**Gantry welding cell for large fabrications**

**Who and why**
- Builders of heavy frames and vessels weld them by hand and turn them by crane. They need a gantry cell in which a robot arm welds the work while a powered positioner holds, raises and turns it.
- We expect to build six a year, to order.

**Work**
- Mass 27.2 t, shared equally by its two ends. Centre of gravity up to 250 mm off the turning axis.
- Held at its ends, 3.2 m to 11 m apart. Up to 3 m across when turned with the axis raised. One frame for short work is included.
- Full turn in 80 s or less. Axis height adjustable by 0.9 m in 5 minutes.

**Welding**
- The arm's base moves relative to the work by at least 11 m along, 5.5 m across and 1.6 m vertically, at 250, 250 and 130 mm/s.
- Torch load 3 kg, 300 A continuous, 1.2 mm wire.
- Return to a taught point within 0.5 mm.

**Site**
- Floor area 22 x 12 m including guarding. Nothing above 7.5 m from the shop floor.
- The floor may be dug out to 2 m.
- The crane for setting up the cell lifts 5 t.
- Supply: 3 x 480 V, shielding gas, air at 6 bar.
- Spatter, arc light and grinding dust all day.

**Safety and service**
- People kept out on every side while it runs. Arc screening to ISO 25980, emergency stops to ISO 13850.
- No load or axis may drop when power fails or a transmission breaks.
- Motors, reducers and bearings are catalogue parts, changed singly on site.

**Cost**
- Works cost up to 900,000 euros each, without civil work. Processes and suppliers are open.

The designer's answer:

## Turning and lifting 27 tonnes

1. **Loads.** 27.2 t is 267 kN, or 133.5 kN at each end. At 250 mm off the axis it needs 267 x 0.25 = 66.8 kN m. The short-work frame and its hangers, below the axis, add about 4 kN m.

2. **The portal travels and the work stays.** Under a fixed portal, 11 m work would need 22 m of bay for itself alone, before any towers. The moving portal weighs about 11.5 t (estimate), far less than the work.

3. **The positioner stands in a pit 1,380 mm deep.** The raised axis is 2,489 mm above the pit floor, which leaves 989 mm under 3 m work. On the shop floor the same machine would reach 8.1 m. In the pit the ram's cap reaches 6,716 mm on its upper stop.

4. **Both faceplates are driven.** One driven end would carry all the torque and twist the work. Each has a slewing ring of 120 teeth, a 17-tooth pinion and a 212:1 gearbox rated 6,000 N m: 6,000 x 120/17 = 42.4 kN m. Each axis is rated at 40.7, so the pair gives 81.4 kN m at 1 rpm.

5. **Self-locking screw jacks lift the saddles.** Hydraulic cylinders would hold only while valves and seals do. Each lift is rated 175 kN on a 200 kN Tr80 x 12 jack, which leaves 41 kN for saddle, ring, faceplate and fixture. Without friction the motor needs 175,000 x 0.012/2π/80 = 4.2 N m. It has 23.5, so screw and worm together may be only 18% efficient.

6. **Side load goes into welded steel.** The work hangs 790 mm ahead of the jack screw, and the saddle's blocks are 820 mm apart: 133.5 x 790/820/2 = 64 kN sideways on each from the work alone. Shoulders beside the rails and keys beside the blocks take this off the screws. The tailstock runs on six size 55 roller blocks. A front one sees up to 120 kN (estimate) against 374 kN static.

7. **Faceplates are 49 mm octagons.** They are cut from 50 mm plate in two pieces. The butt weld lies 640 mm above the axis, away from the fixture's hangers. Four sprung shoes of 400 A return the welding current past the slewing rings' balls.

## Straight travel on welded frames

8. **The beam is a closed box**, 610 x 715 mm, with 20 mm flanges and 12 mm webs. The ram hangs 645 mm in front of its middle and twists it. An I-beam with the same flanges and both webs in one is some 600 times softer in pure twist, manholes ignored. Carriage, ram and arm (1.2 t, estimate) bend the 7,960 mm span by FL³/48EI = 0.2 mm, taking the bottom flange at its manhole width throughout.

9. **Rails lie in resin.** Milling an 8.8 m weldment would cost a large portal mill's time on every cell. Instead, the frames' rails and racks are aligned on seat bars and bedded in epoxy, 3 mm thick and 4 mm under the ram's rails. The cost aim decides this.

10. **Racks drive the long axes and a ball screw drives the ram.** With a 90 mm pinion, the ram and arm (8.3 kN, estimate) would need 374 N m to hold. On a 10 mm lead they need 13 N m, friction ignored. A 32 N m brake on the screw itself can hold them if the belt breaks. The screw stands in the 368 mm gap between the ram's two 304 x 76 x 8 tubes.

## A hanging arm built from catalogue drives

11. **The arm is our own castings round bought motors and reducers.** A complete bought arm saves design work, but its joints are seldom catalogue units. Base and turret are cast iron, as they do not load J2. The links beyond are hollow A356 aluminium, because J2 has no torque to spare.

12. **Needed against rated.** Arm figures use estimated link masses at full stretch.

| Axis | Needs | Rated | What gives it |
|---|---|---|---|
| X, two legs | 11.5 kN at 1 m/s² | 24 kN | 3.7 kW, 35:1 each |
| Y | 1.2 kN at 1 m/s² | 5.7 kN | 1.8 kW, 25:1 |
| Z | 8.3 kN | 11 kN | 1.8 kW, 22:38 belt; nut 52.9 kN |
| Tailstock, empty | 5.5 kN at 1 m/s² | 12 kN | as one leg |
| J1 | 500 N m at 4 rad/s² | 900 | reducer 980 N m |
| J2 | 880 N m | 900 | reducer 980 N m |
| J3 | 200 N m | 265 | reducer 265 N m |
| J4 | 16 N m | 33 | 400 W, 50:1 |
| J5 | 16 N m | 18.5 | 100 W, 80:1 |
| J6 | 3 N m | 5 | gearbox 1.5 N m x 3.5 |

13. **Cables.** The arm's motor cables run through its hollow joints, away from spatter except beside turret and elbow, where they lie in braid. The welding hose loops outside to a feeder on the elbow. Energy chains serve portal, carriage and tailstock. The controller, welding source and wire drum ride on the far leg, which keeps their leads to the arm off the long floor chain. Wire is pushed at the drum, at the ram's foot and at the elbow.

14. **Every slide has 10 mm of run-out** past its rated travel. An overtravel switch trips there, before the stop. The beam's two switches are the exception: they trip about 50 mm before the rated end, so they can only signal the carriage to slow down.

## Making six a year

- **Frames:** S355 tube and bar, sawn, jig drilled and welded. Standard sections need no tooling.
- **Heavy plates:** plasma cut. Carriage plate and faceplates are ground on both faces. The ball nut's shelf is screwed on, so the carriage plate stays flat.
- **Cladding:** flat 2 mm sheet with broken edges. Rail covers are folded.
- **Arm castings:** sand cast, since six sets a year cannot repay dies. Machined faces carry 2 mm of stock, and heavy places get risers or chills.
- **The arm's own pinions and ring gear:** 42CrMo4, hobbed, with induction-hardened teeth.
- **Bought:** 15 servos with brakes, reducers, rails, racks, slewing rings, jacks, controller and welding equipment.

## Putting it up, and getting back in

1. Anchor the pit-floor beds and the headstock's stools. Build each tower: frame, jack, saddle, ring, faceplate, roof. Fit the short-work frame.
2. Set the pit's side walls. Level the track sections on screws, anchor and grout them, then bed rails and racks.
3. Set the welded legs on their blocks and fit their drives.
4. Lower the beam. Its 40 mm holes let the M24 bolts shift 8 mm each way. Once it is square, ream and dowel its feet.
5. Fit the controller and welding equipment on the far leg. Hang carriage and ram, then bolt the finished arm to the ram's foot on a round and a diamond pin.
6. Add fence, trays, cables, cladding and way cover.

For service, a tower's roof unbolts so that the saddle, and then the jack under it, can be lifted out. A hatch in the far leg opens to welding source, cooler and air regulator.

## Check against the brief

The model does not yet have the changes asked for below. Clamps, brakes, railing and guards among them hold up its release.

- **27.2 t:** not met yet. The lifts' drives are rated 175 kN on 200 kN jacks. Fully raised, each jack screw stands 1,965 mm free on its 67 mm core and would buckle at about 530 kN if both its ends hinged. That is 3 times 175 kN, as the trade asks; the 57 mm core of a Tr70 screw would give 280 kN, or 1.6 times. At a friction of 0.1 the thicker screw is 33% efficient, so the worm must reach 54% for the motor to lift the load. Screw and motor are to be tested at full load. The short frame takes full load only at its four work stops. Its hangers then see 67 kN each, and about 28 kN m on their side: to be tested. Upside down, the work would hang on the stops' eight M8 screws: each stop needs a clamp for at least 120 kN, the peak on the way there from its side, and for 267/4 = 67 kN across it. How it grips each builder's work has to be worked out. One hanger then sees up to 160 kN. At 90 mm from the root this bends its jaw, there 150 x 60 mm, to 160 MPa; a 40 mm jaw would see 360, past the yield of S355. Over the first 35 mm the jaw thins to 48 mm as the bending falls, and sees no more than at its root. Hangers and frame are to be tested at that load too.
- **250 mm offset:** met, 81.4 against about 71 kN m, which leaves 10 kN m for the slewing rings' friction, while the controller shares the load between both drives.
- **Turn in 80 s:** met, 60 s.
- **Ends 3.2 to 11 m apart:** met, 2.8 to 12.19 m. The supplied frame fits only the closest setting; longer work needs its own.
- **3 m across, axis raised:** met, 989 mm clear of the pit floor.
- **Lift 0.9 m in 5 minutes:** met, 990 mm of travel; 0.9 m takes 243 s.
- **Arm travels:** met, 12,192, 6,121 and 1,829 mm.
- **Speeds:** 282 mm/s along and across, met. The drive gives 145 mm/s vertically, but the slender screw then turns at 870 rpm, and at 780 for the 130 mm/s asked: its whirling speed has to be worked out for its longest free length, then tested.
- **3 kg torch load:** to be tested. J2 is nearly at its continuous rating at full stretch, before cable drag. The larger drive that it needs for the brakes below must carry this drag too.
- **300 A:** met, wired for 330 A with a water-cooled torch, and fed from a drum of 1.2 mm wire.
- **0.5 mm return:** to be tested.
- **Floor area and height:** 19.7 x 9.8 m with the gate open, and 6.72 m high with the cables a few centimetres above. The height is met. The area is met only once the missing fences stand within the 2.3 m of length and 2.2 m of width that are left.
- **Digging depth:** 1,380 mm to the pit floor, which leaves 620 mm for its slab: met if the slab, still to be designed, is no thicker. Its edge behind the gate needs a railing and a ladder, against falls.
- **5 t crane:** met for the machinery, of which the beam is heaviest at about 3.9 t. The pit's wall units weigh up to 10 t and need the civil contractor's crane.
- **Supply:** met in kind, with two 3 x 480 V lines of 40 A, a gas hose and a 6 bar air regulator. The buyer has still to confirm the current.
- **Spatter and dust:** to be tested. Covers shield the tracks on the pit side and the tailstock's ways, but the beam's rails lie open. They and the rack need roll-up covers on both sides of the carriage.
- **Guarding on every side:** missed so far. Mesh, arc curtains and a locked gate stand across one end. A strip curtain to ISO 25980 hangs in the gateway, as the gate's own mesh lets the arc through. The other three sides need the same fence, whose corners and distance from the passing legs have to be worked out.
- **Stops:** met. Buttons on pendant, gate and both towers open two channels each.
- **No drop:** for a power failure, the jacks lock themselves at a friction of 0.1, with 3.0° of lead against 5.9°. That also holds the lifts if a worm breaks, and a safety nut backs each jack's nut. The screw brake holds the ram, 32 N m against 13. The motor brakes' holding torques aren't shown and have to be checked: each turning motor's needs 71,000/2 x 17/120/212 = 24 N m. For a broken transmission it is met at the ram's belt only while the screw brake is on, as nothing trips it when the belt breaks under way. It is missed in the arm and the turning axes, whose brakes sit on the motors. The ram also drops if its ball screw or nut fails, and needs spring-applied clamps on its rails for at least 17 kN, twice its estimated weight, to stop it in its fall. J2 to J6 need brakes between their links, for which fork and wrist must be redrawn, and J2 a larger drive to carry them; J3 and J5 are to be checked for the added weight. Each faceplate needs its own brake, on a second pinion and gearbox like the first, as a disc has no room: 2 x 42.4 = 84.8 kN m against 71. Load-side encoders must trip all of these, and the screw brake with them.
- **Catalogue drives:** met for motors, reducer units and bearings, though the arm's spur stages use gears of our own. Changing each singly on site is to be tested, as cable tubes and some bearings are pressed in, and a jack comes out only after its saddle.
- **900,000 euros:** not costed. Stock sections, resin bedding, sand castings and two like towers serve it. Our own arm may cost more than a bought one. Quotes for bought parts and castings are needed before release.

design.py (build123d, millimetres) builds the pieces and their assembly, and ends with product, the parts list, where each made piece names the folder of its shop programs. Its other words: bodies: what moves as one, the first standing still; joins: how the copies of a body hold; joints: a tree, each at 0 in the pose drawn; stops: copies that meet at the end of a range; couples: gears, screws, belts and cables; cables: drawn only; order: each copy with the way it comes from, and how far; show: about six seconds of the product at work; stands: false if it is held, hung or bolted down; mounted: what a wall, door or bench holds; slings: cloth or cord fast to two bodies; carries: the load of its use; yearly: how many are made in a year; spec: the ratings, loads, sizes and flows of such a product; drives: what moves each axis; tools: tool points with their payload; harnesses: wires and cables with their ends, holds and runs, cut to length; tolerances: datums, sizes and fits that matter, by piece. Part 1 of 7:

FILE: design.py
"""Gantry welding cell: a three-axis portal with a hanging six-axis arm, over an elevating head and tailstock positioner.

x runs along the pit, y along the beam, z up from the pit's floor. The legs' fronts stand at x = 0.
Each chapter lists its sizes, then its pieces, then how they go together.
"""
import math
from collections import defaultdict, namedtuple
from contextlib import contextmanager
from functools import cache

from build123d import *


FRONT, BACK, LEFT, RIGHT, UP, DOWN = (1, 0, 0), (-1, 0, 0), (0, -1, 0), (0, 1, 0), (0, 0, 1), (0, 0, -1)
HERE = Location()
BOTH = (-1, 1)

STEEL, SHEET, IRON, CAST_ALU, ALU = "structural steel S355", "mild steel S235", "cast iron", "aluminium A356", "aluminium 6061-T6"
SHAFT_STEEL, GEAR_STEEL, GALVANISED = "steel C45", "alloy steel 42CrMo4", "galvanised steel DX51D"
GREY, RED, BLUE, YELLOW, WHITE = "#d3d6d0 paint", "#e23a22 paint", "#1d52b8 paint", "#f0cf24 paint", "#f2f2f0 paint"
DARK, BLACK, BEIGE, BROWN = "#3a3438 paint", "#17171a paint", "#c4bab0 paint", "#5b4a45 paint"

PITCH = {3: 0.5, 4: 0.7, 5: 0.8, 6: 1, 8: 1.25, 10: 1.5, 12: 1.75, 14: 2, 16: 2, 18: 2.5, 20: 2.5, 24: 3}  # ISO 261 coarse
CLEAR = {3: 3.4, 4: 4.5, 5: 5.5, 6: 6.6, 8: 9, 10: 11, 12: 13.5, 14: 15.5, 16: 17.5, 20: 22, 24: 25}  # ISO 273
HEAD = {3: 5.5, 4: 7, 5: 8.5, 6: 10, 8: 13, 10: 16, 12: 18, 14: 21, 16: 24, 20: 30}  # ISO 4762
HEX_KEY = {3: 2.5, 4: 3, 5: 4, 6: 5, 8: 6, 10: 8, 12: 10, 14: 12, 16: 14, 20: 17}
TIGHT, SLIP = 0.03, 0.02  # interference of a press fit; play of a hub that slides on by hand
EDGE_BREAK = 0.3  # on cut edges that a hand meets
NUT_PILOT = (10.5, 0.9)  # DIN 929 M8: the hole in the sheet, and the height of the collar that centres the nut in it
PLAY = 0.05  # a side, between the fixed and the moving part of a bought unit


# ======================================================================================================================
# Features
# ======================================================================================================================
def at(origin, z=UP, x=None):
    """A place whose z points out of the face that it lies on."""
    return Location(Plane(origin, x_dir=x or (RIGHT if abs(Vector(z).X) > 0.99 else FRONT), z_dir=z))


def way_of(place, way=UP):
    return (place * Pos(way)).position - place.position


def spots(way, xs, ys, zs):
    """Places at every x, y and z given, looking along way."""
    xs, ys, zs = (v if isinstance(v, (list, tuple)) else [v] for v in (xs, ys, zs))
    return [at((x, y, z), way) for x in xs for y in ys for z in zs]


def pair(half, middle=0):
    return [middle - half, middle + half]


def row(pitch, count, middle=0):
    return [middle + pitch * (k - (count - 1) / 2) for k in range(count)]


def bolt_circle(diameter, count, z=0, way=UP, start=None):
    turns = [math.radians((180 / count if start is None else start) + 360 * k / count) for k in range(count)]
    return [at((diameter / 2 * math.cos(t), diameter / 2 * math.sin(t), z), way) for t in turns]


def within(frame, places, lift=0):
    return [frame * place * Pos(0, 0, lift) for place in places]


def outline(size, place=HERE):
    """A circle of that diameter, or a rectangle (width, height, corner radius)."""
    with BuildSketch(Plane(place), mode=Mode.PRIVATE) as sketch:
        if not isinstance(size, tuple):
            Circle(size / 2)
        elif len(size) == 3:
            RectangleRounded(*size)
        else:
            Rectangle(*size)
    return sketch.sketch


def pad(size, z0, z1, place=HERE, mode=Mode.ADD):
    extrude(outline(size, place * Pos(0, 0, z0)), z1 - z0, dir=way_of(place), mode=mode)


def pocket(size, z0, z1, place=HERE):
    pad(size, z0, z1, place, Mode.SUBTRACT)


def block(xs, ys, zs, mode=Mode.ADD):
    with Locations((sum(xs) / 2, sum(ys) / 2, sum(zs) / 2)):
        Box(abs(xs[1] - xs[0]), abs(ys[1] - ys[0]), abs(zs[1] - zs[0]), mode=mode)


def drill(places, diameter, depth):
    with Locations(places):
        Cylinder(diameter / 2, depth, align=(Align.CENTER, Align.CENTER, Align.MAX), mode=Mode.SUBTRACT)


def counterbore(places, screw, sink, depth):
    drill(places, CLEAR[screw], depth)
    drill(places, HEAD[screw] + (1 if screw < 12 else 2), sink)


def break_edges(plate, keep=lambda edge: False):
    """Chamfers both faces of a plate that lies across z, along all that is cut so far."""
    faces = plate.faces().filter_by(Axis.Z).sort_by(Axis.Z)
    chamfer([edge for face in (faces[0], faces[-1]) for edge in face.edges() if not keep(edge)], EDGE_BREAK)


LIGHT_WALL, MEDIUM_WALL, TAPPED_WALL = 3, 6, 8


def tube(size, wall):
    """Hollow section to EN 10219 that fills the box size, along its longest side."""
    k = size.index(max(size))
    plane = (Plane.YZ, Plane.ZX, Plane.XY)[k].location
    width, height = size[(k + 1) % 3], size[(k + 2) % 3]
    pad((width, height, 2 * wall), *pair(size[k] / 2), plane)
    pocket((width - 2 * wall, height - 2 * wall, wall), *pair(size[k] / 2), plane)


def stepped(steps, place=HERE):
    for diameter, z0, z1 in steps:
        pad(diameter, z0, z1, place)


def room_for(steps, place=HERE):
    for diameter, z0, z1 in steps:
        pocket(diameter + 2 * PLAY, z0 - PLAY, z1 + PLAY, place)


def turned(outside, inside=(), mode=Mode.ADD):
    """A body of revolution about z from its outside and its bore, each a list of (diameter, z) with z rising."""
    bore = list(inside) or [(0, outside[0][1])]
    if bore[-1][1] < outside[-1][1]:
        bore += [(0, bore[-1][1])] * bool(inside) + [(0, outside[-1][1])]
    with BuildSketch(Plane.XZ, mode=Mode.PRIVATE) as half:
        Polygon([(d / 2, z) for d, z in [*outside, *bore[::-1]]], align=None)
    revolve(half.sketch, Axis.Z, mode=mode)


def link_outline(r1, r2, span, place=HERE):
    """Two circles, at the origin and at x = span, with their tangents."""
    lean = math.asin((r1 - r2) / span)
    a, b = (r1 * math.sin(lean), r1 * math.cos(lean)), (span + r2 * math.sin(lean), r2 * math.cos(lean))
    with BuildSketch(Plane(place), mode=Mode.PRIVATE) as sketch:
        with BuildLine():
            ThreePointArc(a, (-r1, 0), (a[0], -a[1]))
            Line((a[0], -a[1]), (b[0], -b[1]))
            ThreePointArc((b[0], -b[1]), (span + r2, 0), b)
            Line(b, a)
        make_face()
    return sketch.sketch


def link_pad(size, z0, z1, place=HERE, mode=Mode.ADD):
    extrude(link_outline(*size, place * Pos(0, 0, z0)), z1 - z0, dir=way_of(place), mode=mode)


PRESSURE_ANGLE = 20
BACKLASH = 0.06  # modules, off each wheel's teeth


def flank(module, teeth, backlash=BACKLASH):
    """(radius, half the tooth's angle) from the root to the tip of an involute tooth."""
    pitch, angle = module * teeth / 2, math.radians(PRESSURE_ANGLE)
    base, root, tip = pitch * math.cos(angle), pitch - 1.25 * module, pitch + module
    involute = lambda r: math.tan(math.acos(min(base / r, 1))) - math.acos(min(base / r, 1))
    start = max(base, root)
    radii = [root] * (root < base) + [start + (tip - start) * f for f in (0, 0.1, 0.3, 0.6, 1)]
    return [(r, (math.pi / 2 - backlash) / teeth + involute(pitch) - involute(r)) for r in radii]


def gear(module, teeth, z0, z1):
    """Spur teeth, the first on +x."""
    half, edges = flank(module, teeth), []
    point = lambda r, t: Vector(r * math.cos(t), r * math.sin(t), z0)
    for k in range(teeth):
        middle, step = 2 * math.pi * k / teeth, 2 * math.pi / teeth
        rising, falling = ([point(r, middle + side * t) for r, t in half] for side in BOTH)
        for side in (rising, falling):
            edges += [Edge.make_spline(side[-5:])] + ([Edge.make_line(*side[:2])] if len(side) > 5 else [])
        edges.append(Edge.make_three_point_arc(rising[-1], point(half[-1][0], middle), falling[-1]))
        edges.append(Edge.make_three_point_arc(falling[0], point(half[0][0], middle + step / 2), point(half[0][0], middle + step - half[0][1])))
    extrude(Face(Wire.combine(edges)[0]), z1 - z0, dir=UP)


KEY = {8: (3, 1.2), 14: (5, 2), 16: (5, 2), 24: (8, 3), 32: (10, 3), 35: (10, 3), 55: (16, 4)}  # DIN 6885: width, height above the shaft
KEY_PLAY = 0.3


def key(shaft, z0, z1):
    block((0, shaft / 2 + KEY[shaft][1]), pair(KEY[shaft][0] / 2 - 0.01), (z0, z1))


def keyway(shaft, z0, z1):
    block((0, shaft / 2 + KEY[shaft][1] + KEY_PLAY), pair(KEY[shaft][0] / 2), (z0, z1), Mode.SUBTRACT)


# ======================================================================================================================
# The parts list, and the record of what goes where
# ======================================================================================================================
PIECES, PLACES, BODIES = {}, defaultdict(list), defaultdict(list, ground=[])
JOINS, JOINTS, COUPLES, DRIVES, STOPS, MOUNTED, BENCHES = [], [], [], [], [], [], [[]]


def xyz(vector):
    return [round(v, 4) for v in Vector(vector)]


def made(name, material, finish):
    def listed(function):
        PIECES[name] = {"folder": function.__name__[5:], "material": material, "finish": finish}
        return function
    return listed


def bought(name, sold_as, material="steel", finish="ground steel", kg=None, **more):
    PIECES[name] = {"bought": sold_as, "material": material, "finish": finish, **({"grams": round(kg * 1000)} if kg else {}), **more}
    return lambda function: function


def taps(places, diameter, depth, male=False, pitch=None):
    return [{"male": male, "d": diameter, "pitch": pitch or PITCH[diameter], "from": xyz(p.position), "to": xyz(p.position - way_of(p) * depth)} for p in places]


def put(name, body, places, way=UP, travel=300, together=False, **joins):
    """One step of the assembly: copies of a piece, the way they come from, and what they are welded, pressed or clamped to."""
    copies = []
    for place in places if isinstance(places, list) else [places]:
        PLACES[name].append(place)
        copies.append(f"{name}-{len(PLACES[name])}")
    BODIES[body] += copies
    JOINS.extend([copy, other, kind] for kind, others in joins.items() for other in (others if isinstance(others, list) else [others]) for copy in copies)
    if together:
        BENCHES[-1][-1]["put"] += copies
    else:
        BENCHES[-1].append({"put": list(copies), "from": xyz(way), "travel": travel})
    return copies if isinstance(places, list) else copies[0]


@contextmanager
def aside(name, way=UP, travel=500):
    """What is put inside this block is built on a bench, and then goes in as one."""
    BENCHES.append([])
    yield
    steps = BENCHES.pop()
    BENCHES[-1] += [{"group": name, "steps": steps}, {"put": ["@" + name], "from": xyz(way), "travel": travel}]


def screws(diameter, length, body, places, kind="Cap screw", rise=None, sideways=None):
    """They come from rise above their holes; sideways gives, for each one's place, the way by which it gets there.

    Cap screws are of class 12.9, and every screw goes in with thread locker. Washers are left off
    """
    name = f"{kind} M{diameter}x{length}"
    standard = {"Cap screw": "ISO4762", "Button screw": "ISO7380", "Hex bolt": "ISO4017", "Set screw": "ISO4026"}[kind]
    PIECES[name] = {"bought": f"{standard} M{diameter}x{length}"}
    if not sideways:
        return put(name, body, list(places), way_of(places[0]), rise or length + 40)
    for place in places:
        put(name, body, place)
        by_way_of(way_of(place) * (rise or length + 1), sideways(place))


def by_way_of(*moves):
    """The last step takes several straight moves, from its place outward."""
    BENCHES[-1][-1] = {"put": BENCHES[-1][-1]["put"], "path": [xyz(move) for move in moves]}


def in_place(how):
    """The last step has no way in: its pieces are poured, wound or tied where they stay."""
    BENCHES[-1][-1] = {"put": BENCHES[-1][-1]["put"], "in_place": how}


def away_from(axis, distance=60):
    return lambda place: way_of(axis, Vector(*tuple((axis.inverse() * place).position)[:2]).normalized() * distance)


def joint(name, kind, on, place, span=None, moves=None, **more):
    JOINTS.append({"name": name, "type": kind, "on": on, "moves": moves or name, "at": xyz(place.position), "axis": [round(v, 7) for v in way_of(place)], **({"range": list(span)} if span else {}), **more})


def geared(name, on, place, follows, ratio, between, **how):
    """A shaft that spins about the z of its place, in step with another joint."""
    joint(name, "hinge", on, place)
    COUPLES.append({"follows": name, "drive": follows, "ratio": ratio, "between": between, **how})


def driven(name, motor, rated, peak, speed, **more):
    DRIVES.append({"joint": name, "by": list(motor), "rated": rated, "peak": peak, "speed": speed, "brake": True, **more})


def place_of(copy):
    name, _, number = copy.rpartition("-")
    return PLACES[name][int(number) - 1]


def nearest(name, point):
    return min((f"{name}-{k + 1}" for k in range(len(PLACES[name]))), key=lambda copy: (place_of(copy).position - Vector(point)).length)


def placed(name, piece):
    return [place * piece for place in PLACES[name]]


# ======================================================================================================================
# Standard parts and bought units
# ======================================================================================================================
def shank(d, length):
    lead = min(0.12 * d, 0.6)
    return [(d - 2 * lead, -length), (d, lead - length), (d, 0)]


def make_set_screw(d, length):  # ISO 4026
    with BuildPart() as screw:
        turned(shank(d, length))
        with BuildSketch():
            RegularPolygon(d / 4, 6, major_radius=False)
        extrude(amount=-0.4 * d, mode=Mode.SUBTRACT)
    return screw.part


def hexagon_nut(d, across, height, flange=None):
    with BuildPart() as nut:
        with BuildSketch():
            RegularPolygon(across / 2, 6, major_radius=False)
        extrude(amount=height)
        if flange:
            pad(flange, 0, height / 5)
        pocket(d, 0, height)
    return nut.part


def make_cap_screw(d, length):  # ISO 4762
    with BuildPart() as screw:
        turned([*shank(d, length), (HEAD[d], 0), (HEAD[d], d)])
        with BuildSketch(Plane.XY.offset(d)):
            RegularPolygon(HEX_KEY[d] / 2, 6, major_radius=False)
        extrude(amount=-0.55 * d, mode=Mode.SUBTRACT)
    return screw.part


def make_button_screw(d, length):  # ISO 7380
    with BuildPart() as screw:
        turned([*shank(d, length), (1.75 * d, 0), (1.6 * d, 0.22 * d), (0.75 * d, 0.55 * d)])
        with BuildSketch(Plane.XY.offset(0.55 * d)):
            RegularPolygon((HEX_KEY[d] - 1) / 2, 6, major_radius=False)
        extrude(amount=-0.33 * d, mode=Mode.SUBTRACT)
    return screw.part


def make_hex_bolt(d, length):  # ISO 4017
    with BuildPart() as bolt:
        turned(shank(d, length))
        with BuildSketch():
            RegularPolygon(0.75 * d, 6, major_radius=False)
        extrude(amount=0.625 * d)
    return bolt.part


def dowel(d, length):  # ISO 2338
    with BuildPart() as pin:
        turned([(0.8 * d, 0), (d, 0.1 * d), (d, length - 0.1 * d), (0.8 * d, length)])
    return pin.part


def washer(bore, outside, thickness):
    with BuildPart() as ring:
        pad(outside, 0, thickness)
        pocket(bore, 0, thickness)
    return ring.part


def bearing_ring(bore, outside, width, inner):
    middle, ridge = (bore + outside) / 2, (outside - bore) / 8
    race = [(middle - ridge, 0), (middle - ridge, 0.3 * width), (middle + ridge, 0.5 * width), (middle - ridge, 0.7 * width), (middle - ridge, width)]
    with BuildPart() as ring:
        if inner:
            turned(race, [(bore, 0), (bore, width)])
        else:
            turned([(outside, 0), (outside, width)], [(middle + ridge, 0), *[(d + 2 * PLAY, z) for d, z in race[1:4]], (middle + ridge, width)])
    return ring.part


def lip_seal(shaft, outside, width):  # DIN 3760 A
    with BuildPart() as seal:
        turned([(outside, 0), (outside, width)], [(shaft + 2, 0), (shaft - 0.4, 0.6 * width), (shaft + 2, width)])
    return seal.part


# Servo motors: flange face on z = 0, shaft along +z, sockets toward +y. Each has an absolute encoder and a spring-applied brake.
Servo = namedtuple("Servo", "name rating flange length pilot circle screw plate shaft reach kg")
MOTORS = {}  # the case, size and place of each axis's motor
ShaftEnd = namedtuple("ShaftEnd", "screw length tapped washer thick")  # centre hole to DIN 332 D, with its screw and washer
SHAFT_ENDS, SHAFT_SHOULDER = {16: ShaftEnd(5, 14, 12.5, 22, 2.5), 24: ShaftEnd(8, 20, 19, 30, 3)}, 8  # these shafts have a shoulder, so high above the flange


def servo_screws(m):
    return bolt_circle(m.circle, 4 if m.flange > 40 else 2, -m.plate, DOWN, 45)


def servo_sockets(m):
    """Power with brake, and encoder."""
    rise = 20 if m.flange > 60 else 0
    return spots(RIGHT, 0, m.flange / 2 + rise, [-0.55 * m.length, -0.88 * m.length] if rise else [-0.4 * m.length, -0.65 * m.length])


def rotor_steps(m):
    """Shaft, shoulder, magnets, brake disc and encoder disc."""
    shoulder = [(m.shaft + 6, -0.15 * m.length, SHAFT_SHOULDER)] * (m.shaft in SHAFT_ENDS)
    return [(m.shaft, -0.9 * m.length, m.reach), *shoulder, (0.45 * m.flange, -0.55 * m.length, -0.15 * m.length), (0.55 * m.flange, -0.72 * m.length, -0.69 * m.length), (0.4 * m.flange, -0.9 * m.length, -0.88 * m.length)]


def servo_case(m):
    across = m.circle - HEAD[m.screw] - 2  # the body's corners are cut back for the screws
    with BuildPart() as case:
        pad((m.flange, m.flange), -0.78 * m.length, -m.plate)
        pad((across, across), -m.length, 0, Rot(0, 0, 45), Mode.INTERSECT)
        pad((m.flange, m.flange, m.flange / 12), -m.plate, 0)
        pad(m.pilot - 0.03, 0, min(m.plate / 2, 5))
        pad(0.75 * m.flange, -m.length, -0.78 * m.length)  # encoder cap
        fillet(case.edges().sort_by(Axis.Z)[0], m.flange / 16)
        if m.flange > 60:
            for socket in servo_sockets(m):
                pad(26, -20 - m.flange / 5, 0, socket)
        drill(servo_screws(m), CLEAR[m.screw], m.plate)
        room_for(rotor_steps(m))
    return case.part


def servo_rotor(m):
    with BuildPart() as rotor:
        stepped(rotor_steps(m))
        chamfer(rotor.edges().sort_by(Axis.Z)[-1], 0.5)
        key(m.shaft, 0.5 * m.reach, m.reach - 2)
        if end := SHAFT_ENDS.get(m.shaft):
            drill([Pos(0, 0, m.reach)], end.screw, end.tapped)
    return rotor.part


HUB_PAST = 1  # a hub stands past its shaft's end, so that the washer clamps it


def make_shaft_washer(shaft):
    end = SHAFT_ENDS[shaft]
    return washer(CLEAR[end.screw], end.washer, end.thick)


def fit_servo(axis, m, body, place, screw_length, spin=None, on_shaft=(), **joins):
    """The motor of an axis. What is on_shaft (name, z) slides on over the key, and the end screw draws it to the shoulder: no force goes through bearings or encoder."""
    sold_as = f"AC servo motor 200 V {m.rating}, flange {m.flange}, with shaft seal, absolute encoder and 24 V brake"
    bought(m.name + " case", sold_as, "aluminium", BLACK, 0.75 * m.kg)
    spin, wheel, end = spin or place, None, SHAFT_ENDS.get(m.shaft)
    bought(m.name + " rotor", sold_as, kg=0.25 * m.kg, **({"threads": taps([Pos(0, 0, m.reach)], end.screw, end.tapped)} if end else {}))
    with aside(axis + " motor", way_of(place, DOWN), m.reach + (20 if on_shaft else 10)):
        case = put(m.name + " case", body, place)
        rotor = put(m.name + " rotor", axis + " rotor", spin, together=True, **joins)
        for name, z in on_shaft:
            wheel = put(name, axis + " rotor", spin * Pos(0, 0, z), way_of(place), m.reach + 5)
        if on_shaft:
            name, hub_end = f"Shaft washer M{end.screw}", spin * Pos(0, 0, m.reach + HUB_PAST)
            bought(name, f"hardened shaft end washer for M{end.screw}, {end.washer} x {end.thick}", finish="blackened steel")
            put(name, axis + " rotor", hub_end, way_of(place), 20)
            screws(end.screw, end.length, axis + " rotor", [hub_end * Pos(0, 0, end.thick)])
    screws(m.screw, screw_length, body, within(place, servo_screws(m)))
    MOTORS[axis] = (case, m, place)
    return case, rotor, wheel


SERVO_5500 = Servo("Servo 5.5 kW", "5.5 kW, 35 N m, up to 3000 rpm", 180, 340, 114.3, 200, 12, 18, 35, 79, 28)
SERVO_3700 = Servo("Servo 3.7 kW", "3.7 kW, 23.5 N m, up to 3000 rpm", 180, 290, 114.3, 200, 12, 18, 35, 79, 23)
SERVO_1800 = Servo("Servo 1.8 kW", "1.8 kW, 11.5 N m, up to 3000 rpm", 130, 225, 110, 145, 8, 12, 24, 58, 11)
SERVO_1300 = Servo("Servo 1.3 kW", "1.3 kW, 8.3 N m, up to 4500 rpm", 130, 190, 110, 145, 8, 12, 24, 58, 9)
SERVO_450 = Servo("Servo 450 W", "450 W, 2.9 N m, up to 4500 rpm", 90, 165, 80, 100, 6, 10, 16, 40, 4.4)
SERVO_400 = Servo("Servo 400 W", "400 W, 1.27 N m, up to 6000 rpm", 60, 130, 50, 70, 5, 6, 14, 30, 1.8)
SERVO_100 = Servo("Servo 100 W", "100 W, 0.32 N m, up to 6000 rpm", 40, 110, 30, 46, 4, 5, 8, 25, 0.7)


# Gearboxes. The motor's shaft is clamped in the input hub; "inlet" is the place of the motor's flange.
def hub_steps(m, reach):
    return [(m.shaft + 24, 8, m.reach + 6), (m.shaft, m.reach + 6, reach)]


def gearbox_input(m, reach):
    with BuildPart() as hub:
        stepped(hub_steps(m, reach))
        pocket(m.shaft, 0, m.reach + 1)
        keyway(m.shaft, 0, m.reach + 1)
    return hub.part


def adapter_holes(m, inlet):
    return within(inlet, servo_screws(m), -m.plate)


def motor_adapter(m, inlet, reach):
    pad((m.flange, m.flange, m.flange / 12), 0, 3 * m.screw, inlet)
    pocket(m.pilot, 0, 6, inlet)
    pocket(m.shaft + 12, 0, 8, inlet)
    room_for(hub_steps(m, reach), inlet)
    drill(adapter_holes(m, inlet), m.screw, 2.5 * m.screw)


# Planetary gearboxes: output face on z = 0 with tapped holes, output shaft along +z.
Planetary = namedtuple("Planetary", "body length pilot circle count screw shaft reach ratio motor")


def carrier_steps(g):
    return [(0.65 * g.body, -0.45 * g.length, -0.3 * g.length), (g.shaft, -0.3 * g.length, g.reach)]


def planetary_taps(g):
    return taps(bolt_circle(g.circle, g.count), g.screw, 2.5 * g.screw) + taps(adapter_holes(g.motor, Pos(0, 0, -g.length)), g.motor.screw, 2.5 * g.motor.screw)


def planetary_case(g):
    with BuildPart() as case:
        pad(g.body, -g.length, 0)
        pad(g.pilot, 0, 25)
        motor_adapter(g.motor, Pos(0, 0, -g.length), 0.55 * g.length)
        room_for(carrier_steps(g))
        drill(bolt_circle(g.circle, g.count), g.screw, 2.5 * g.screw)
    return case.part


def planetary_output(g):
    with BuildPart() as carrier:
        stepped(carrier_steps(g))
        chamfer(carrier.edges().sort_by(Axis.Z)[-1], 1)
        key(g.shaft, g.reach - 0.8 * g.shaft, g.reach - 2)
    return carrier.part


def bought_pinion(module, teeth, width, shaft):
    with BuildPart() as pinion:
        gear(module, teeth, 0, width)
        pocket(shaft - TIGHT, 0, width)
        keyway(shaft, 0, width)
    return pinion.part


# Profile rails to ISO 12090: the rail lies on z = 0 and runs along x.
Guide = namedtuple("Guide", "width height screw sink top block_width block_length along across thread")
SIZE_55 = Guide(53, 44, 14, 20, 70, 140, 205, 95, 116, 14)
SIZE_45 = Guide(45, 38, 12, 17, 60, 120, 140, 80, 100, 12)
SIZE_35 = Guide(34, 29, 8, 12, 48, 100, 112, 62, 82, 10)


def rail_bar(g, length, play=0.0, mode=Mode.ADD):
    side, waist, high = g.width / 2 + play, 0.37 * g.width + play, g.height
    half = [(side, 0), (side, 0.45 * high), (waist, 0.58 * high), (waist, 0.68 * high), (side, 0.8 * high), (side, high + play)]
    with BuildSketch(Plane.YZ, mode=Mode.PRIVATE) as section:
        Polygon(half + [(-y, z) for y, z in half[::-1]], align=None)
    extrude(section.sketch, length / 2, both=True, mode=mode)


def rail(g, length, holes):
    with BuildPart() as bar:
        rail_bar(g, length)
        counterbore(spots(UP, holes, 0, g.height), g.screw, g.sink, g.height)
    return bar.part


def block_holes(g, lift=0):
    return spots(UP, pair(g.along / 2), pair(g.across / 2), g.top + lift)


def rail_block(g):
    with BuildPart() as runner:
        block(pair(g.block_length / 2), pair(0.34 * g.block_width), (0.18 * g.top, g.top - 2))
        block(pair(g.along / 2 + 1.3 * g.thread), pair(g.block_width / 2), (g.top - 1.8 * g.thread, g.top))
        rail_bar(g, g.block_length, PLAY, Mode.SUBTRACT)
        drill(block_holes(g), g.thread, 1.8 * g.thread)
    return runner.part


def block_taps(g):
    return taps(block_holes(g), g.thread, 1.8 * g.thread)


# Racks: along x, teeth toward +y, pitch line on y = 0, a gap at each end and in the middle.
Rack = namedtuple("Rack", "module teeth side holes pinion")
RACK_SCREW, RACK_SINK, RACK_HOLE = 8, 9, 11


def rack_length(r):
    return r.teeth * r.module * math.pi


def rack_holes(r, z):
    return spots(UP, row(rack_length(r) / r.holes, r.holes), r.module - r.side + RACK_HOLE, z)


def rack(r):
    step, end, slope = r.module * math.pi, rack_length(r) / 2, math.tan(math.radians(PRESSURE_ANGLE))
    root, tip, back = -1.25 * r.module, r.module, r.module - r.side
    teeth = [(x + side * (step / 4 - y * slope), y) for x in row(-step, r.teeth) for side, y in ((1, root), (1, tip), (-1, tip), (-1, root))]
    with BuildPart() as bar:
        with BuildSketch():
            Polygon([(-end, back), (end, back), (end, root), *teeth, (-end, root)], align=None)
        extrude(amount=r.side)
        counterbore(rack_holes(r, r.side), RACK_SCREW, RACK_SINK, r.side)
    return bar.part


def in_mesh(r, rack_place, shaft, slide):
    """The shaft's place, turned so that its pinion meshes with the rack, and its degrees for each mm along slide."""
    radius = r.module * r.pinion / 2
    turn = -math.pi / 2 - (rack_place.inverse() * shaft).position.X / radius
    sense = -way_of(rack_place, FRONT).dot(Vector(slide)) * way_of(rack_place).dot(way_of(shaft))
    return at(shaft.position, way_of(shaft), tuple(way_of(rack_place, (math.cos(turn), math.sin(turn), 0)))), sense * math.degrees(1 / radius)


# Toothed belts (HTD). The belt's own teeth are left off
Belt = namedtuple("Belt", "pitch width small large teeth")


def pulley_radius(b, teeth):
    return teeth * b.pitch / (2 * math.pi) - b.pitch / 9


def belt_span(b):
    spare, step = (b.teeth - (b.small + b.large) / 2) * b.pitch, (b.large - b.small) * b.pitch / math.pi
    return round((spare + math.sqrt(spare**2 - 2 * step**2)) / 4, 1)


def pulley_rim(b, teeth):
    radius = pulley_radius(b, teeth)
    with BuildSketch(Plane.XY.offset(1), mode=Mode.PRIVATE) as toothed:
        Circle(radius)
        with PolarLocations(radius - 0.1 * b.pitch, teeth):
            Circle(0.3 * b.pitch, mode=Mode.SUBTRACT)
    extrude(toothed.sketch, b.width + 2)
    for z in (0, b.width + 3):
        pad(2 * radius + b.pitch, z, z + 1)


def pulley(b, teeth, shaft, fit=-TIGHT):
    with BuildPart() as wheel:
        pulley_rim(b, teeth)
        pocket(shaft + fit, 0, b.width + 4)
        keyway(shaft, 0, b.width + 4)
    return wheel.part


def belt(b):
    """Round the large pulley at the origin and the small one on +x."""
    large, small, back = pulley_radius(b, b.large), pulley_radius(b, b.small), 0.3 * b.pitch
    with BuildPart() as loop:
        link_pad((large + back, small + back, belt_span(b)), 2, 2 + b.width)
        link_pad((large, small, belt_span(b)), 2, 2 + b.width, mode=Mode.SUBTRACT)
    return loop.part


def fit_belt(name, body, place):
    copy = put(name, body, place)
    in_place("wound")
    return copy


BUFFER, BIG_BUFFER = (40, 30, 8), (75, 50, 12)  # diameter, height, stud
LUG = (50, 50, 25)


def rubber_buffer(diameter, height, stud):
    with BuildPart() as buffer:
        pad(diameter, 0, height)
        fillet(buffer.edges().sort_by(Axis.Z)[-1], diameter / 8)
        pad(stud, -2 * stud, 0)
    return buffer.part


@bought("Buffer", "rubber stop buffer 40 x 30, stud M8", "rubber", "black rubber", 0.07, threads=taps([HERE], BUFFER[2], 2 * BUFFER[2], True))
def make_buffer():
    return rubber_buffer(*BUFFER)


@bought("Big buffer", "rubber stop buffer 75 x 50, stud M12", "rubber", "black rubber", 0.4, threads=taps([HERE], BIG_BUFFER[2], 2 * BIG_BUFFER[2], True))
def make_big_buffer():
    return rubber_buffer(*BIG_BUFFER)


@made("Buffer lug", STEEL, DARK)
def make_buffer_lug():
    with BuildPart() as lug:
        pad(LUG[:2], -LUG[2], 0)
        drill([HERE], BUFFER[2], LUG[2])
    return lug.part


def plain_tube(size, wall):
    with BuildPart() as length:
        tube(size, wall)
    return length.part


def plain_bar(size):
    with BuildPart() as bar:
        Box(*size)
    return bar.part


PANEL_T, PANEL_SCREW, SEAM = 2, 8, 3


def cladding(width, height, holes, cutouts=(), nuts=()):
    """A flat panel, centred, on z = 0; half a seam comes off its upper and lower edge."""
    with BuildPart() as panel:
        pad((width, height - SEAM, 2), 0, PANEL_T)
        if cutouts:
            extrude([outline(size, Pos(x, y)).face() for size, x, y in cutouts], PANEL_T, mode=Mode.SUBTRACT)
        break_edges(panel)
        drill([Pos(x, y, PANEL_T) for x, y in holes], CLEAR[PANEL_SCREW], PANEL_T)
        if nuts:
            drill([Pos(x, y, PANEL_T) for x, y in nuts], NUT_PILOT[0], PANEL_T)
    return panel.part


def fit_panel(name, body, frame, centre, way, holes, travel=100):
    place = frame * at(centre, way, tuple(Vector(UP).cross(Vector(way))))
    put(name, body, place, way_of(place), travel)
    if "duct" in name:
        by_way_of(way_of(place) * 10, way_of(frame, BACK) * 500)
    return within(place, [Pos(x, y, PANEL_T) for x, y in holes])


# ======================================================================================================================
# Main sizes
# ======================================================================================================================
SHOP_FLOOR, CELL_WIDTH = 1380, 9754
X_TRAVEL, Y_TRAVEL, Z_TRAVEL, LIFT = 12192, 6121, 1829, 990
X_BACK, Y_AHEAD, Z_DOWN = 550, 621, 329
LEG_LONG, LEG_WIDE, LEG_TOP = 1980, 1356, 5160
LEG_X, LEG_Y = -LEG_LONG / 2, CELL_WIDTH / 2 - PANEL_T - LEG_WIDE / 2
RAM_X, RAM_Y, RAM_FOOT = -345, 2310, 3690
RUN_OUT = 10  # from each end of a rated travel to its stop
SEAT_T, SEAT_STOCK = 25, 25.4
BEDDING = 3  # no mill here takes the weldments, so rails and racks are lined up by laser after welding and bedded true in epoxy
SEAT_BAR, BEDDING_NAME = SEAT_T - BEDDING, "steel-filled epoxy resin for levelling, poured"
CAM, CAM_GAP, CAM_LEAD, LIMIT_LONG = (110, 40, 40), 4, 42, 100  # CAM_LEAD: from the end of the rated travel to the cam's middle


def with_run_out(travel):
    return travel[0] - RUN_OUT, travel[1] + RUN_OUT


X_RANGE, Y_RANGE, Z_RANGE = (with_run_out(travel) for travel in ((-X_BACK, X_TRAVEL - X_BACK), (Y_AHEAD - Y_TRAVEL, Y_AHEAD), (-Z_DOWN, Z_TRAVEL - Z_DOWN)))


def bedding(xs, ys, holes, screw, thickness=BEDDING):
    """It lies under z = 0."""
    with BuildPart() as layer:
        block(xs, ys, (-thickness, 0))
        drill(holes, CLEAR[screw], thickness)
    return layer.part


def rail_bedding(g, length, holes, thickness=BEDDING):
    return bedding(pair(length / 2), pair(g.width / 2), spots(UP, holes, 0, 0), g.screw, thickness)


def rack_bedding(r):
    return bedding(pair(rack_length(r) / 2), (r.module - r.side, -1.25 * r.module), rack_holes(r, 0), RACK_SCREW)


def pour(name, body, place, seats):
    put(name, body, place, glue=seats)
    in_place("poured")


@bought("Limit switch", "inductive overtravel switch M18 x 1, range 8 mm, 24 V, normally closed, with a moulded lead for energy chains", "brass", "nickel", 0.1, threads=taps([Pos(0, 0, LIMIT_LONG)], 18, LIMIT_LONG, True, 1))
def make_limit_switch():
    """Its sensing face lies on z = 0."""
    with BuildPart() as switch:
        pad(18, 0, LIMIT_LONG)
    return switch.part


LIMITS = {}


def fit_limit(axis, body, face, nut_z):
    LIMITS[axis] = put("Limit switch", body, face, way_of(face), LIMIT_LONG)
    put("Switch nut", body, face * Pos(0, 0, nut_z), way_of(face), LIMIT_LONG)


def fit_cams(body, hosts, face, along, span):
    """A cam for each end of the span through which the switch at face goes. It trips in the run-out and stays tripped on the stop."""
    out = way_of(face)
    for host, end, side in zip(hosts, span, BOTH):
        foot = face.position - out * (CAM[1] + CAM_GAP) + Vector(along) * (end + side * (CAM_LEAD - RUN_OUT))
        put("Switch cam", body, at(foot, Vector(along).cross(out), along), out, 50, weld=host)


# ======================================================================================================================
# Tracks: three like sections on each side of the pit. The near track is the far one turned about.
# ======================================================================================================================
X_RACK = Rack(4, 202, 39, 7, 30)  # every third screw of rails and racks is drawn
SECTION, TRACK_MID = round(2 * rack_length(X_RACK), 2), LEG_X - X_BACK + X_TRAVEL / 2
FOOT, GROUT, ANCHOR, ANCHOR_HOLE, ANCHOR_WASHER = (330, 340, 25), 15, 20, 42, (22, 72, 6)  # a section shifts 11 each way on its anchors, and is levelled and grouted
BED, BED_WALL, BED_Y = (SECTION, 250, 150), 10, (3480, 4750)
BED_TOP = SHOP_FLOOR + GROUT + FOOT[2] + BED[2]
TRACK_TIE, TIES_AT = (100, BED_Y[1] - BED_Y[0] - BED[1], BED[2]), row(SECTION / 4, 4)
LOW_TIE = (*TRACK_TIE[:2], 60)  # in the far track, so that the leg passes over the chain's trough
LOW_TIE_TOP = BED_TOP - BED[2] + LOW_TIE[2]
FOOT_AT = [Pos(x, y + side * (FOOT[1] - BED[1]) / 2, SHOP_FLOOR + GROUT + FOOT[2] / 2) * Rot(0, 0, 90 - 90 * side) for x in TIES_AT for y, side in zip(BED_Y, (1, -1))]
FOOT_HOLES, LEVELLERS = spots(UP, pair(120), 130, FOOT[2] / 2), spots(UP, pair(68), 130, FOOT[2] / 2)
X_RAIL_LONG, X_RAIL_HOLES, X_RAIL_Z = 3600, row(360, 10), BED_TOP + SEAT_T
X_RAILS_AT, X_RACKS_AT = row(X_RAIL_LONG, 4), row(rack_length(X_RACK), 5, rack_length(X_RACK) / X_RACK.holes / 2)  # both bridge the joints of the sections
X_LIMIT_AT = Pos(0, 4660 - LEG_Y, CAM[1] + CAM_GAP - SEAT_T - SIZE_55.top)  # on each leg's base; the two square the gantry
X_PITCH_LINE, X_RACK_TAPS = 3591, spots(UP, row(rack_length(X_RACK) / X_RACK.holes, 2 * X_RACK.holes), 0, SEAT_T)
X_RACK_SEAT_Y = X_PITCH_LINE + X_RACK.module - X_RACK.side + RACK_HOLE
RAIL_COVER, COVER_TOP, COVER_FOOT, BEND_R = (SECTION / 3 - 2, 150), 1780, 1505, 3
RAIL_COVER_SECTION = [(RAIL_COVER[1], 0), (0, 0), (0, COVER_FOOT - COVER_TOP)]
RAIL_COVER_HOLES, RAIL_COVER_Z = pair(560), 1530
X_STOP, X_STOP_Y, X_STOP_Z = (150, 60, 210), 4675, 1750
BED_STUDS = spots(UP, pair(SECTION / 2 - 100), 90, BED[2] / 2)  # for the protective earth
X_STOP_TAP = at((0, 0, X_STOP_Z - BED_TOP), BACK)
PIT_WALL, PIT_WALL_T = 1680, 150
ANCHORS = [hole * Pos(0, 0, -FOOT[2] - GROUT) for foot in FOOT_AT for hole in within(foot, FOOT_HOLES)]
X_GUIDE_NAME, X_RACK_NAME = "profile rail and carriage 55, long flanged, 139 kN", "ground rack and pinion set, module 4, pinion of 30 teeth"


@bought("Pit side wall", "precast concrete box unit with cast-in M20 sockets, civil work", "concrete", "#b8b0a6 paint", 10000, threads=taps(ANCHORS, ANCHOR, 80))
def make_pit_side_wall():
    with BuildPart() as wall:
        for inset, mode in ((0, Mode.ADD), (PIT_WALL_T, Mode.SUBTRACT)):
            block(pair(SECTION / 2), (CELL_WIDTH / 2 - PIT_WALL + inset, CELL_WIDTH / 2 - inset), (inset, SHOP_FLOOR - inset), mode)
        drill(ANCHORS, ANCHOR, 80)
    return wall.part


@made("Track foot", STEEL, GREY)
def make_track_foot():
    with BuildPart() as foot:
        Box(*FOOT)
        drill(FOOT_HOLES, ANCHOR_HOLE, FOOT[2])
        drill(LEVELLERS, 16, FOOT[2])
    return foot.part


@bought("Anchor washer", "plate washer DIN 440 R 22", finish="zinc steel")
def make_anchor_washer():
    return washer(*ANCHOR_WASHER)


@bought("Grout pad", "non-shrink machine grout", "concrete", "#b8b0a6 paint", 3.5)
def make_grout_pad():
    with BuildPart() as grout:
        pad(FOOT[:2], -FOOT[2] / 2 - GROUT, -FOOT[2] / 2)
        drill(FOOT_HOLES, CLEAR[ANCHOR], FOOT[2] + GROUT)
        drill(LEVELLERS, CLEAR[16], FOOT[2] + GROUT)
    return grout.part


@made("Inner bed", STEEL, GREY)
def make_inner_bed():
    with BuildPart() as bed:
        tube(BED, BED_WALL)
        drill(spots(LEFT, [middle + x for middle in row(SECTION / 3, 3) for x in RAIL_COVER_HOLES], -BED[1] / 2, RAIL_COVER_Z - BED_TOP + BED[2] / 2), PANEL_SCREW, BED_WALL)
    return bed.part


@made("Outer bed", STEEL, GREY)
def make_outer_bed():
    with BuildPart() as bed:
        tube(BED, BED_WALL)
        drill(BED_STUDS, 8, BED_WALL)
    return bed.part


@made("Track tie", STEEL, GREY)
def make_track_tie():
    return plain_tube(TRACK_TIE, MEDIUM_WALL)


@made("Low track tie", STEEL, GREY)
def make_low_track_tie():
    return plain_tube(LOW_TIE, MEDIUM_WALL)


def seat_bar(length, width, holes, screw, thickness=SEAT_BAR):
    with BuildPart() as seat:
        pad((length, width), 0, thickness)
        drill(holes, screw, SEAT_T)
    return seat.part


def x_rail_seat(middle):
    holes = [start + x - middle for start in X_RAILS_AT for x in X_RAIL_HOLES]
    return seat_bar(SECTION, 80, spots(UP, [x for x in holes if abs(x) < SECTION / 2], 0, SEAT_T), SIZE_55.screw)


@made("X rail seat", STEEL, GREY)
def make_x_rail_seat():
    return x_rail_seat(0)


@made("End X rail seat", STEEL, GREY)
def make_end_x_rail_seat():
    return x_rail_seat(SECTION)


@made("X rack seat", STEEL, GREY)
def make_x_rack_seat():
    return seat_bar(SECTION, 40, X_RACK_TAPS, RACK_SCREW)


@bought("X rail bedding", BEDDING_NAME + " for an X rail", "resin", "#4a4a4c plastic", 0.9)
def make_x_rail_bedding():
    return rail_bedding(SIZE_55, X_RAIL_LONG, X_RAIL_HOLES)


@bought("X rack bedding", BEDDING_NAME + " for an X rack", "resin", "#4a4a4c plastic", 0.37)
def make_x_rack_bedding():
    return rack_bedding(X_RACK)


@bought("X rail", X_GUIDE_NAME, "bearing steel", kg=55)
def make_x_rail():
    return rail(SIZE_55, X_RAIL_LONG, X_RAIL_HOLES)


@bought("Block 55", X_GUIDE_NAME, "bearing steel", kg=5.9, threads=block_taps(SIZE_55))
def make_block_55():
    return rail_block(SIZE_55)


@bought("X rack", X_RACK_NAME, finish="blackened steel")
def make_x_rack():
    return rack(X_RACK)


@bought("X pinion", X_RACK_NAME)
def make_x_pinion():
    return bought_pinion(X_RACK.module, X_RACK.pinion, X_RACK.side - 1, ANGLE_SHAFT)


def folded(corners, thickness, radius, length):
    """Sheet bent along x; corners (y, z) run along its outside and turn left at each bend."""
    legs = [(Vector(b) - Vector(a)).normalized() for a, b in zip(corners, corners[1:])]
    normals = [Vector(0, 0), *(Vector(-leg.Y, leg.X) * thickness for leg in legs), Vector(0, 0)]
    inside = [Vector(corner) + a + b for corner, a, b in zip(corners, normals, normals[1:])]
    with BuildSketch(Plane.YZ, mode=Mode.PRIVATE) as section:
        Polygon([*corners, *[(p.X, p.Y) for p in inside[::-1]]], align=None)
        for bends, r in ((corners[1:-1], radius + thickness), (inside[1:-1], radius)):
            fillet([section.vertices().sort_by_distance(Vector(bend))[0] for bend in bends], r)
    extrude(section.sketch, length / 2, both=True)


@made("Rail cover", SHEET, GREY)
def make_rail_cover():
    with BuildPart() as cover:
        folded(RAIL_COVER_SECTION, PANEL_T, BEND_R, RAIL_COVER[0])
        across = cover.edges().filter_by(lambda edge: math.isclose(edge.length, PANEL_T))
        cut_faces = cover.faces().filter_by(lambda face: any(edge in across for edge in face.edges()))
        chamfer(cut_faces.edges() - across, EDGE_BREAK)
        drill(spots(LEFT, RAIL_COVER_HOLES, 0, RAIL_COVER_Z - COVER_TOP), CLEAR[PANEL_SCREW] + 1, PANEL_T)
    return cover.part


@made("X stop", STEEL, GREY)
def make_x_stop():
    with BuildPart() as stop:
        block((0, X_STOP[0]), pair(X_STOP[1] / 2), (0, X_STOP[2]))
        drill([X_STOP_TAP], BIG_BUFFER[2], 3 * BIG_BUFFER[2])
    return stop.part


def end_buffers(frame, reach, y, z, beds):
    """A stop and its buffer at each end, their tips a run-out more than reach from the middle."""
    places = [frame * Pos(end * (reach + RUN_OUT + BIG_BUFFER[1]), y, z) * Rot(0, 0, 90 - 90 * end) for end in BOTH]
    for place, bed in zip(places, beds):
        put("X stop", "ground", place, weld=bed)
    buffers = [put("Big buffer", "ground", place * X_STOP_TAP, way_of(place, BACK), 40) for place in places]
    return buffers if way_of(frame, FRONT).X > 0 else buffers[::-1]


# The drive of each leg and of the tailstock: the gearbox stands on z = 0, its motor lies toward +y.
ANGLE_NAME = "bevel planetary gearbox 35 to 1, 1000 N m, for a 180 servo flange"
ANGLE_RATIO, ANGLE_FOOT, ANGLE_PILOT, ANGLE_SHAFT, ANGLE_INLET = 35, (200, 200, 16), 140, 55, at((0, 200, 125), LEFT)
ANGLE_SCREW, ANGLE_HOLES, BASE_PLATE_T = 16, spots(UP, pair(80), pair(80), 0), 30
ANGLE_OUTPUT = [(ANGLE_SHAFT, -BASE_PLATE_T - SIZE_55.top + 1, 180), (120, 40, 80)]
ANGLE_REACH = ANGLE_INLET.position.Y - ANGLE_SHAFT / 2 - 0.5


@bought("Angle gearbox case", ANGLE_NAME, "cast iron", DARK, 30, threads=taps(adapter_holes(SERVO_3700, ANGLE_INLET), 12, 30))
def make_angle_gearbox_case():
    with BuildPart() as case:
        pad(170, 0, 215)
        fillet(case.edges().sort_by(Axis.Z)[-1], 20)
        pad(ANGLE_FOOT, 0, 20)
        pad(ANGLE_PILOT, -20, 0)
        pad(130, 0, 200, ANGLE_INLET)
        motor_adapter(SERVO_3700, ANGLE_INLET, ANGLE_REACH)
        room_for(ANGLE_OUTPUT)
        drill(within(HERE, ANGLE_HOLES, 20), CLEAR[ANGLE_SCREW], 20)
    return case.part


@bought("Angle gearbox input", ANGLE_NAME, kg=2)
def make_angle_gearbox_input():
    return gearbox_input(SERVO_3700, ANGLE_REACH)


@bought("Angle gearbox output", ANGLE_NAME, kg=8)
def make_angle_gearbox_output():
    with BuildPart() as shaft:
        stepped(ANGLE_OUTPUT)
        chamfer(shaft.edges().sort_by(Axis.Z)[0], 1)
        key(ANGLE_SHAFT, ANGLE_OUTPUT[0][1] + 2, ANGLE_OUTPUT[0][1] + X_RACK.side)
    return shaft.part


def fit_rack_drive(axis, slide, body, place, rack_copy, rack_place):
    spin, ratio = in_mesh(X_RACK, rack_place, place, FRONT)
    with aside(axis + " drive", UP, 150):
        put("Angle gearbox case", body, place)
        output = put("Angle gearbox output", axis + " pinion", spin, together=True)
        hub = put("Angle gearbox input", axis + " rotor", place * ANGLE_INLET, together=True)
        pinion = put("X pinion", axis + " pinion", spin * Pos(0, 0, ANGLE_OUTPUT[0][1]), DOWN, 60, press=output)
        sockets = Rot(0, 0, 90 * way_of(place, FRONT).X)
        case, rotor, _ = fit_servo(axis, SERVO_3700, body, place * ANGLE_INLET * sockets, 40, place * ANGLE_INLET)
    if slide == "X":
        by_way_of((0, 0, 102), way_of(place, RIGHT) * 1400)
    screws(ANGLE_SCREW, 45, body, within(place, ANGLE_HOLES, 20), sideways=away_from(place, 40))
    geared(axis + " pinion", body, place, slide, ratio, [pinion, rack_copy], unit=True)
    geared(axis + " rotor", body, place * ANGLE_INLET, axis + " pinion", ANGLE_RATIO, [hub, output], unit=True)
    return case, rotor


def lay_rails(name, rails, holes):
    for place in rails:
        put(name, "ground", place)
    screws(SIZE_55.screw, 45, "ground", [place * Pos(x, 0, SIZE_55.height - SIZE_55.sink) for place in rails for x in holes])


def lay_racks(racks):
    for place in racks:
        put("X rack", "ground", place)
    screws(RACK_SCREW, 45, "ground", [hole for place in racks for hole in within(place, rack_holes(X_RACK, X_RACK.side - RACK_SINK))])


def under(seats, x, length):
    """Those of a track's three seats that lie under a rail or rack."""
    return [seat for seat, middle in zip(seats, row(SECTION, 3)) if abs(x - middle) < (SECTION + length) / 2]


TRACK_STUDS = {}


def build_track(side):
    track, outer_beds, rail_seats, rack_seats = Pos(TRACK_MID, 0, 0) * Rot(0, 0, 90 - 90 * side), [], ([], []), []
    name, tie, tie_size = ("far", "Low track tie", LOW_TIE) if side > 0 else ("near", "Track tie", TRACK_TIE)
    for k, section in enumerate(track * Pos(x, 0, 0) for x in row(SECTION, 3)):
        wall, feet = put("Pit side wall", "ground", section, UP, 1800), within(section, FOOT_AT)
        MOUNTED.append(wall)
        with aside(f"track section {k + 1} {name}"):
            beds = [put(bed, "ground", section * Pos(0, y, BED_TOP - BED[2] / 2)) for bed, y in zip(("Inner bed", "Outer bed"), BED_Y)]
            put(tie, "ground", [section * Pos(x, sum(BED_Y) / 2, BED_TOP - BED[2] + tie_size[2] / 2) for x in TIES_AT], weld=beds)
            for n, bed in enumerate(beds):
                put("Track foot", "ground", feet[n::2], DOWN, weld=bed)
                rail_seats[n].append(put("X rail seat" if k == 1 else "End X rail seat", "ground", section * Pos(0, BED_Y[n], BED_TOP) * Rot(0, 0, 0 if k else 180), weld=bed))
            rack_seats.append(put("X rack seat", "ground", section * Pos(0, X_RACK_SEAT_Y, BED_TOP), weld=beds[0]))
            screws(16, FOOT[2] + GROUT, "ground", [hole for foot in feet for hole in within(foot, LEVELLERS)], "Set screw")
        outer_beds.append(beds[1])
        put("Anchor washer", "ground", within(section, ANCHORS, GROUT + FOOT[2]), UP, 50)
        screws(ANCHOR, 110, "ground", within(section, ANCHORS, GROUT + FOOT[2] + ANCHOR_WASHER[2]), "Hex bolt")
        pour("Grout pad", "ground", feet, wall)
    for seats, y in zip(rail_seats, BED_Y):
        for x in X_RAILS_AT:
            pour("X rail bedding", "ground", track * Pos(x, y, X_RAIL_Z), under(seats, x, X_RAIL_LONG))
        lay_rails("X rail", [track * Pos(x, y, X_RAIL_Z) for x in X_RAILS_AT], X_RAIL_HOLES)
    for x in X_RACKS_AT:
        pour("X rack bedding", "ground", track * Pos(x, X_PITCH_LINE, X_RAIL_Z), under(rack_seats, x, rack_length(X_RACK)))
    lay_racks([track * Pos(x, X_PITCH_LINE, X_RAIL_Z) for x in X_RACKS_AT])
    fit_cams("ground", outer_beds[::2 * side], leg_base(side) * X_LIMIT_AT, FRONT, X_RANGE)
    TRACK_STUDS[name] = sorted((stud for bed in outer_beds for stud in within(place_of(bed), BED_STUDS)), key=lambda stud: stud.position.X)[:-1]
    screws(8, 12, "ground", within(HERE, TRACK_STUDS[name], 3), "Hex bolt")
    put("Block 55", "gantry", within(leg_base(side), LEG_BLOCKS), BACK, 3000)
    return end_buffers(track, (X_TRAVEL + LEG_LONG) / 2, X_STOP_Y, BED_TOP, outer_beds[::2])

def cover_rails(side):
    covers = [Pos(TRACK_MID, 0, 0) * Rot(0, 0, 90 - 90 * side) * Pos(x, BED_Y[0] - BED[1] / 2 - PANEL_T, COVER_TOP) for x in row(SECTION / 3, 9)]
    put("Rail cover", "ground", covers, (0, -side, 0), 160)
    screws(PANEL_SCREW, 12, "ground", [hole for place in covers for hole in within(place, spots(LEFT, RAIL_COVER_HOLES, 0, RAIL_COVER_Z - COVER_TOP))], "Button screw")


# ======================================================================================================================
# Fence across the pit's far end: mesh panels, arc curtains and a locked gate. The same fence on the other three sides is left off
# ======================================================================================================================
PIT_END, FENCE_X, FENCE_BAY = TRACK_MID - 1.5 * SECTION, -4250, CELL_WIDTH / 10
FENCE_POST, FENCE_FOOT, FENCE_RAIL, FENCE_RAILS_AT = (50, 50, 2350), (200, 100, 10), (50, FENCE_BAY - 50, 50), (1530, 3715)
FENCE_HOLES = spots(UP, pair(70), 0, FENCE_FOOT[2] / 2)
END_ANCHORS = spots(UP, pair(70, FENCE_X - PIT_END), row(FENCE_BAY, 5), SHOP_FLOOR)
CURTAIN_HIGH, CURTAIN_LOOPS = FENCE_RAILS_AT[1] - FENCE_RAILS_AT[0], row(380, 3)
SCREEN, SCREEN_TUBE, SCREEN_AT = (1830, 2080), 35, Pos(-3330, -1950, SHOP_FLOOR)
MESH_PANEL, MESH_FRAME, MESH, MESH_WIRE, MESH_Z = (FENCE_BAY - 6, 2100), 35, 50, 4, sum(FENCE_RAILS_AT) / 2
MESH_SCREW_Y, MESH_SCREW_Z, POST_MID = 12, 900, SHOP_FLOOR + FENCE_FOOT[2] + FENCE_POST[2] / 2
MESH_HOLES = spots(UP, pair(FENCE_BAY / 2 - MESH_SCREW_Y), pair(MESH_SCREW_Z), MESH_WIRE)
GATE_BAY, GATE_LEAF, GATE_SWING, GATE_OFF = 6, (FENCE_BAY - 70, MESH_PANEL[1]), 90, 20  # GATE_OFF: from the posts' outer faces to the middle of the leaf
HINGES_Z, LOCK_Z, GATE_STOP_Z, FITTING_HOLES = (1900, 3350), 2400, 2750, spots(UP, 0, pair(50), 0)
LOCK, STATION, STATION_COLLAR = (40, 130, 30), (70, 70, 60), 60
LOCK_SOCKET, STATION_SOCKET = at((0, -LOCK[1] / 2, LOCK[2] / 2), LEFT), at((STATION[0] / 2, 0, STATION[2] / 2), FRONT)
SCREEN_NAME = "free-standing welding screen 6 x 7 ft"


@bought("Pit end wall", "precast concrete box unit with cast-in M12 sockets, civil work", "concrete", "#b8b0a6 paint", 9600, threads=taps(END_ANCHORS, 12, 60))
def make_pit_end_wall():
    with BuildPart() as wall:
        for inset, mode in ((0, Mode.ADD), (PIT_WALL_T, Mode.SUBTRACT)):
            block((inset - PIT_WALL, -inset), pair(CELL_WIDTH / 4), (inset, SHOP_FLOOR - inset), mode)
        drill(END_ANCHORS, 12, 60)
    return wall.part


@made("Fence foot", SHEET, YELLOW)
def make_fence_foot():
    with BuildPart() as foot:
        Box(*FENCE_FOOT)
        drill(FENCE_HOLES, CLEAR[12], FENCE_FOOT[2])
    return foot.part


@made("Fence post", SHEET, YELLOW)
def make_fence_post():
    with BuildPart() as post:
        tube(FENCE_POST, LIGHT_WALL)
        drill(spots(FRONT, FENCE_POST[0] / 2, pair(MESH_SCREW_Y), pair(MESH_SCREW_Z, MESH_Z - POST_MID)), 6, LIGHT_WALL)
    return post.part


def on_gate_post(z):
    return at((-FENCE_POST[0] / 2, 0, z - POST_MID), BACK, LEFT)


@made("Gate post", SHEET, RED)
def make_gate_post():
    """Either post takes the hinges, or the lock and the stop button."""
    with BuildPart() as post:
        add(make_fence_post())
        drill([hole for z in (*HINGES_Z, LOCK_Z, GATE_STOP_Z) for hole in within(on_gate_post(z), FITTING_HOLES)], 6, LIGHT_WALL)
    return post.part


def weave(size, place=HERE, holes=()):
    """Diamond mesh in a flat frame, centred on its place. The weave is drawn flat"""
    step, diamond = MESH / math.sqrt(2), outline((MESH - MESH_WIRE,) * 2, Rot(0, 0, 45)).wire()
    columns, rows = (int((side / 2 - MESH_FRAME) / step) - 1 for side in size)
    openings = [Pos(i * step, k * step) * diamond for i in range(-columns, columns + 1) for k in range(-rows, rows + 1) if (i + k) % 2]
    openings += [outline(CLEAR[6], hole).wire() for hole in within(HERE, holes, -MESH_WIRE)]
    extrude(place * Face(outline(size).wire(), openings), MESH_WIRE, clean=False)


@bought("Mesh panel", "machine guard panel 970 x 2100, woven wire mesh 50 in a steel frame", finish=BLACK, kg=16)
def make_mesh_panel():
    with BuildPart() as panel:
        weave(MESH_PANEL, holes=MESH_HOLES)
    return panel.part


HINGE_AXIS, HINGE_PIN, HINGE_STRAP = at((0, 0, GATE_OFF), RIGHT), 10, 12


@bought("Gate hinge", "screw-on gate pintle 10 mm, with a stop at 90 degrees", finish=BLACK, kg=0.4)
def make_gate_hinge():
    with BuildPart() as hinge:
        pad((*LOCK[:2], 4), 0, 4)
        block(pair(HINGE_STRAP / 2), (-30, 0), (4, GATE_OFF))
        stepped([(2 * HINGE_PIN, -30, 0), (HINGE_PIN - 2 * PLAY, 0, 30)], HINGE_AXIS)
        block((12, 20), (0, 30), (4, 44))
        block((HINGE_STRAP / 2, 20), (0, 30), (32, 44))
        drill(within(HERE, FITTING_HOLES, 4), CLEAR[6], 4)
    return hinge.part
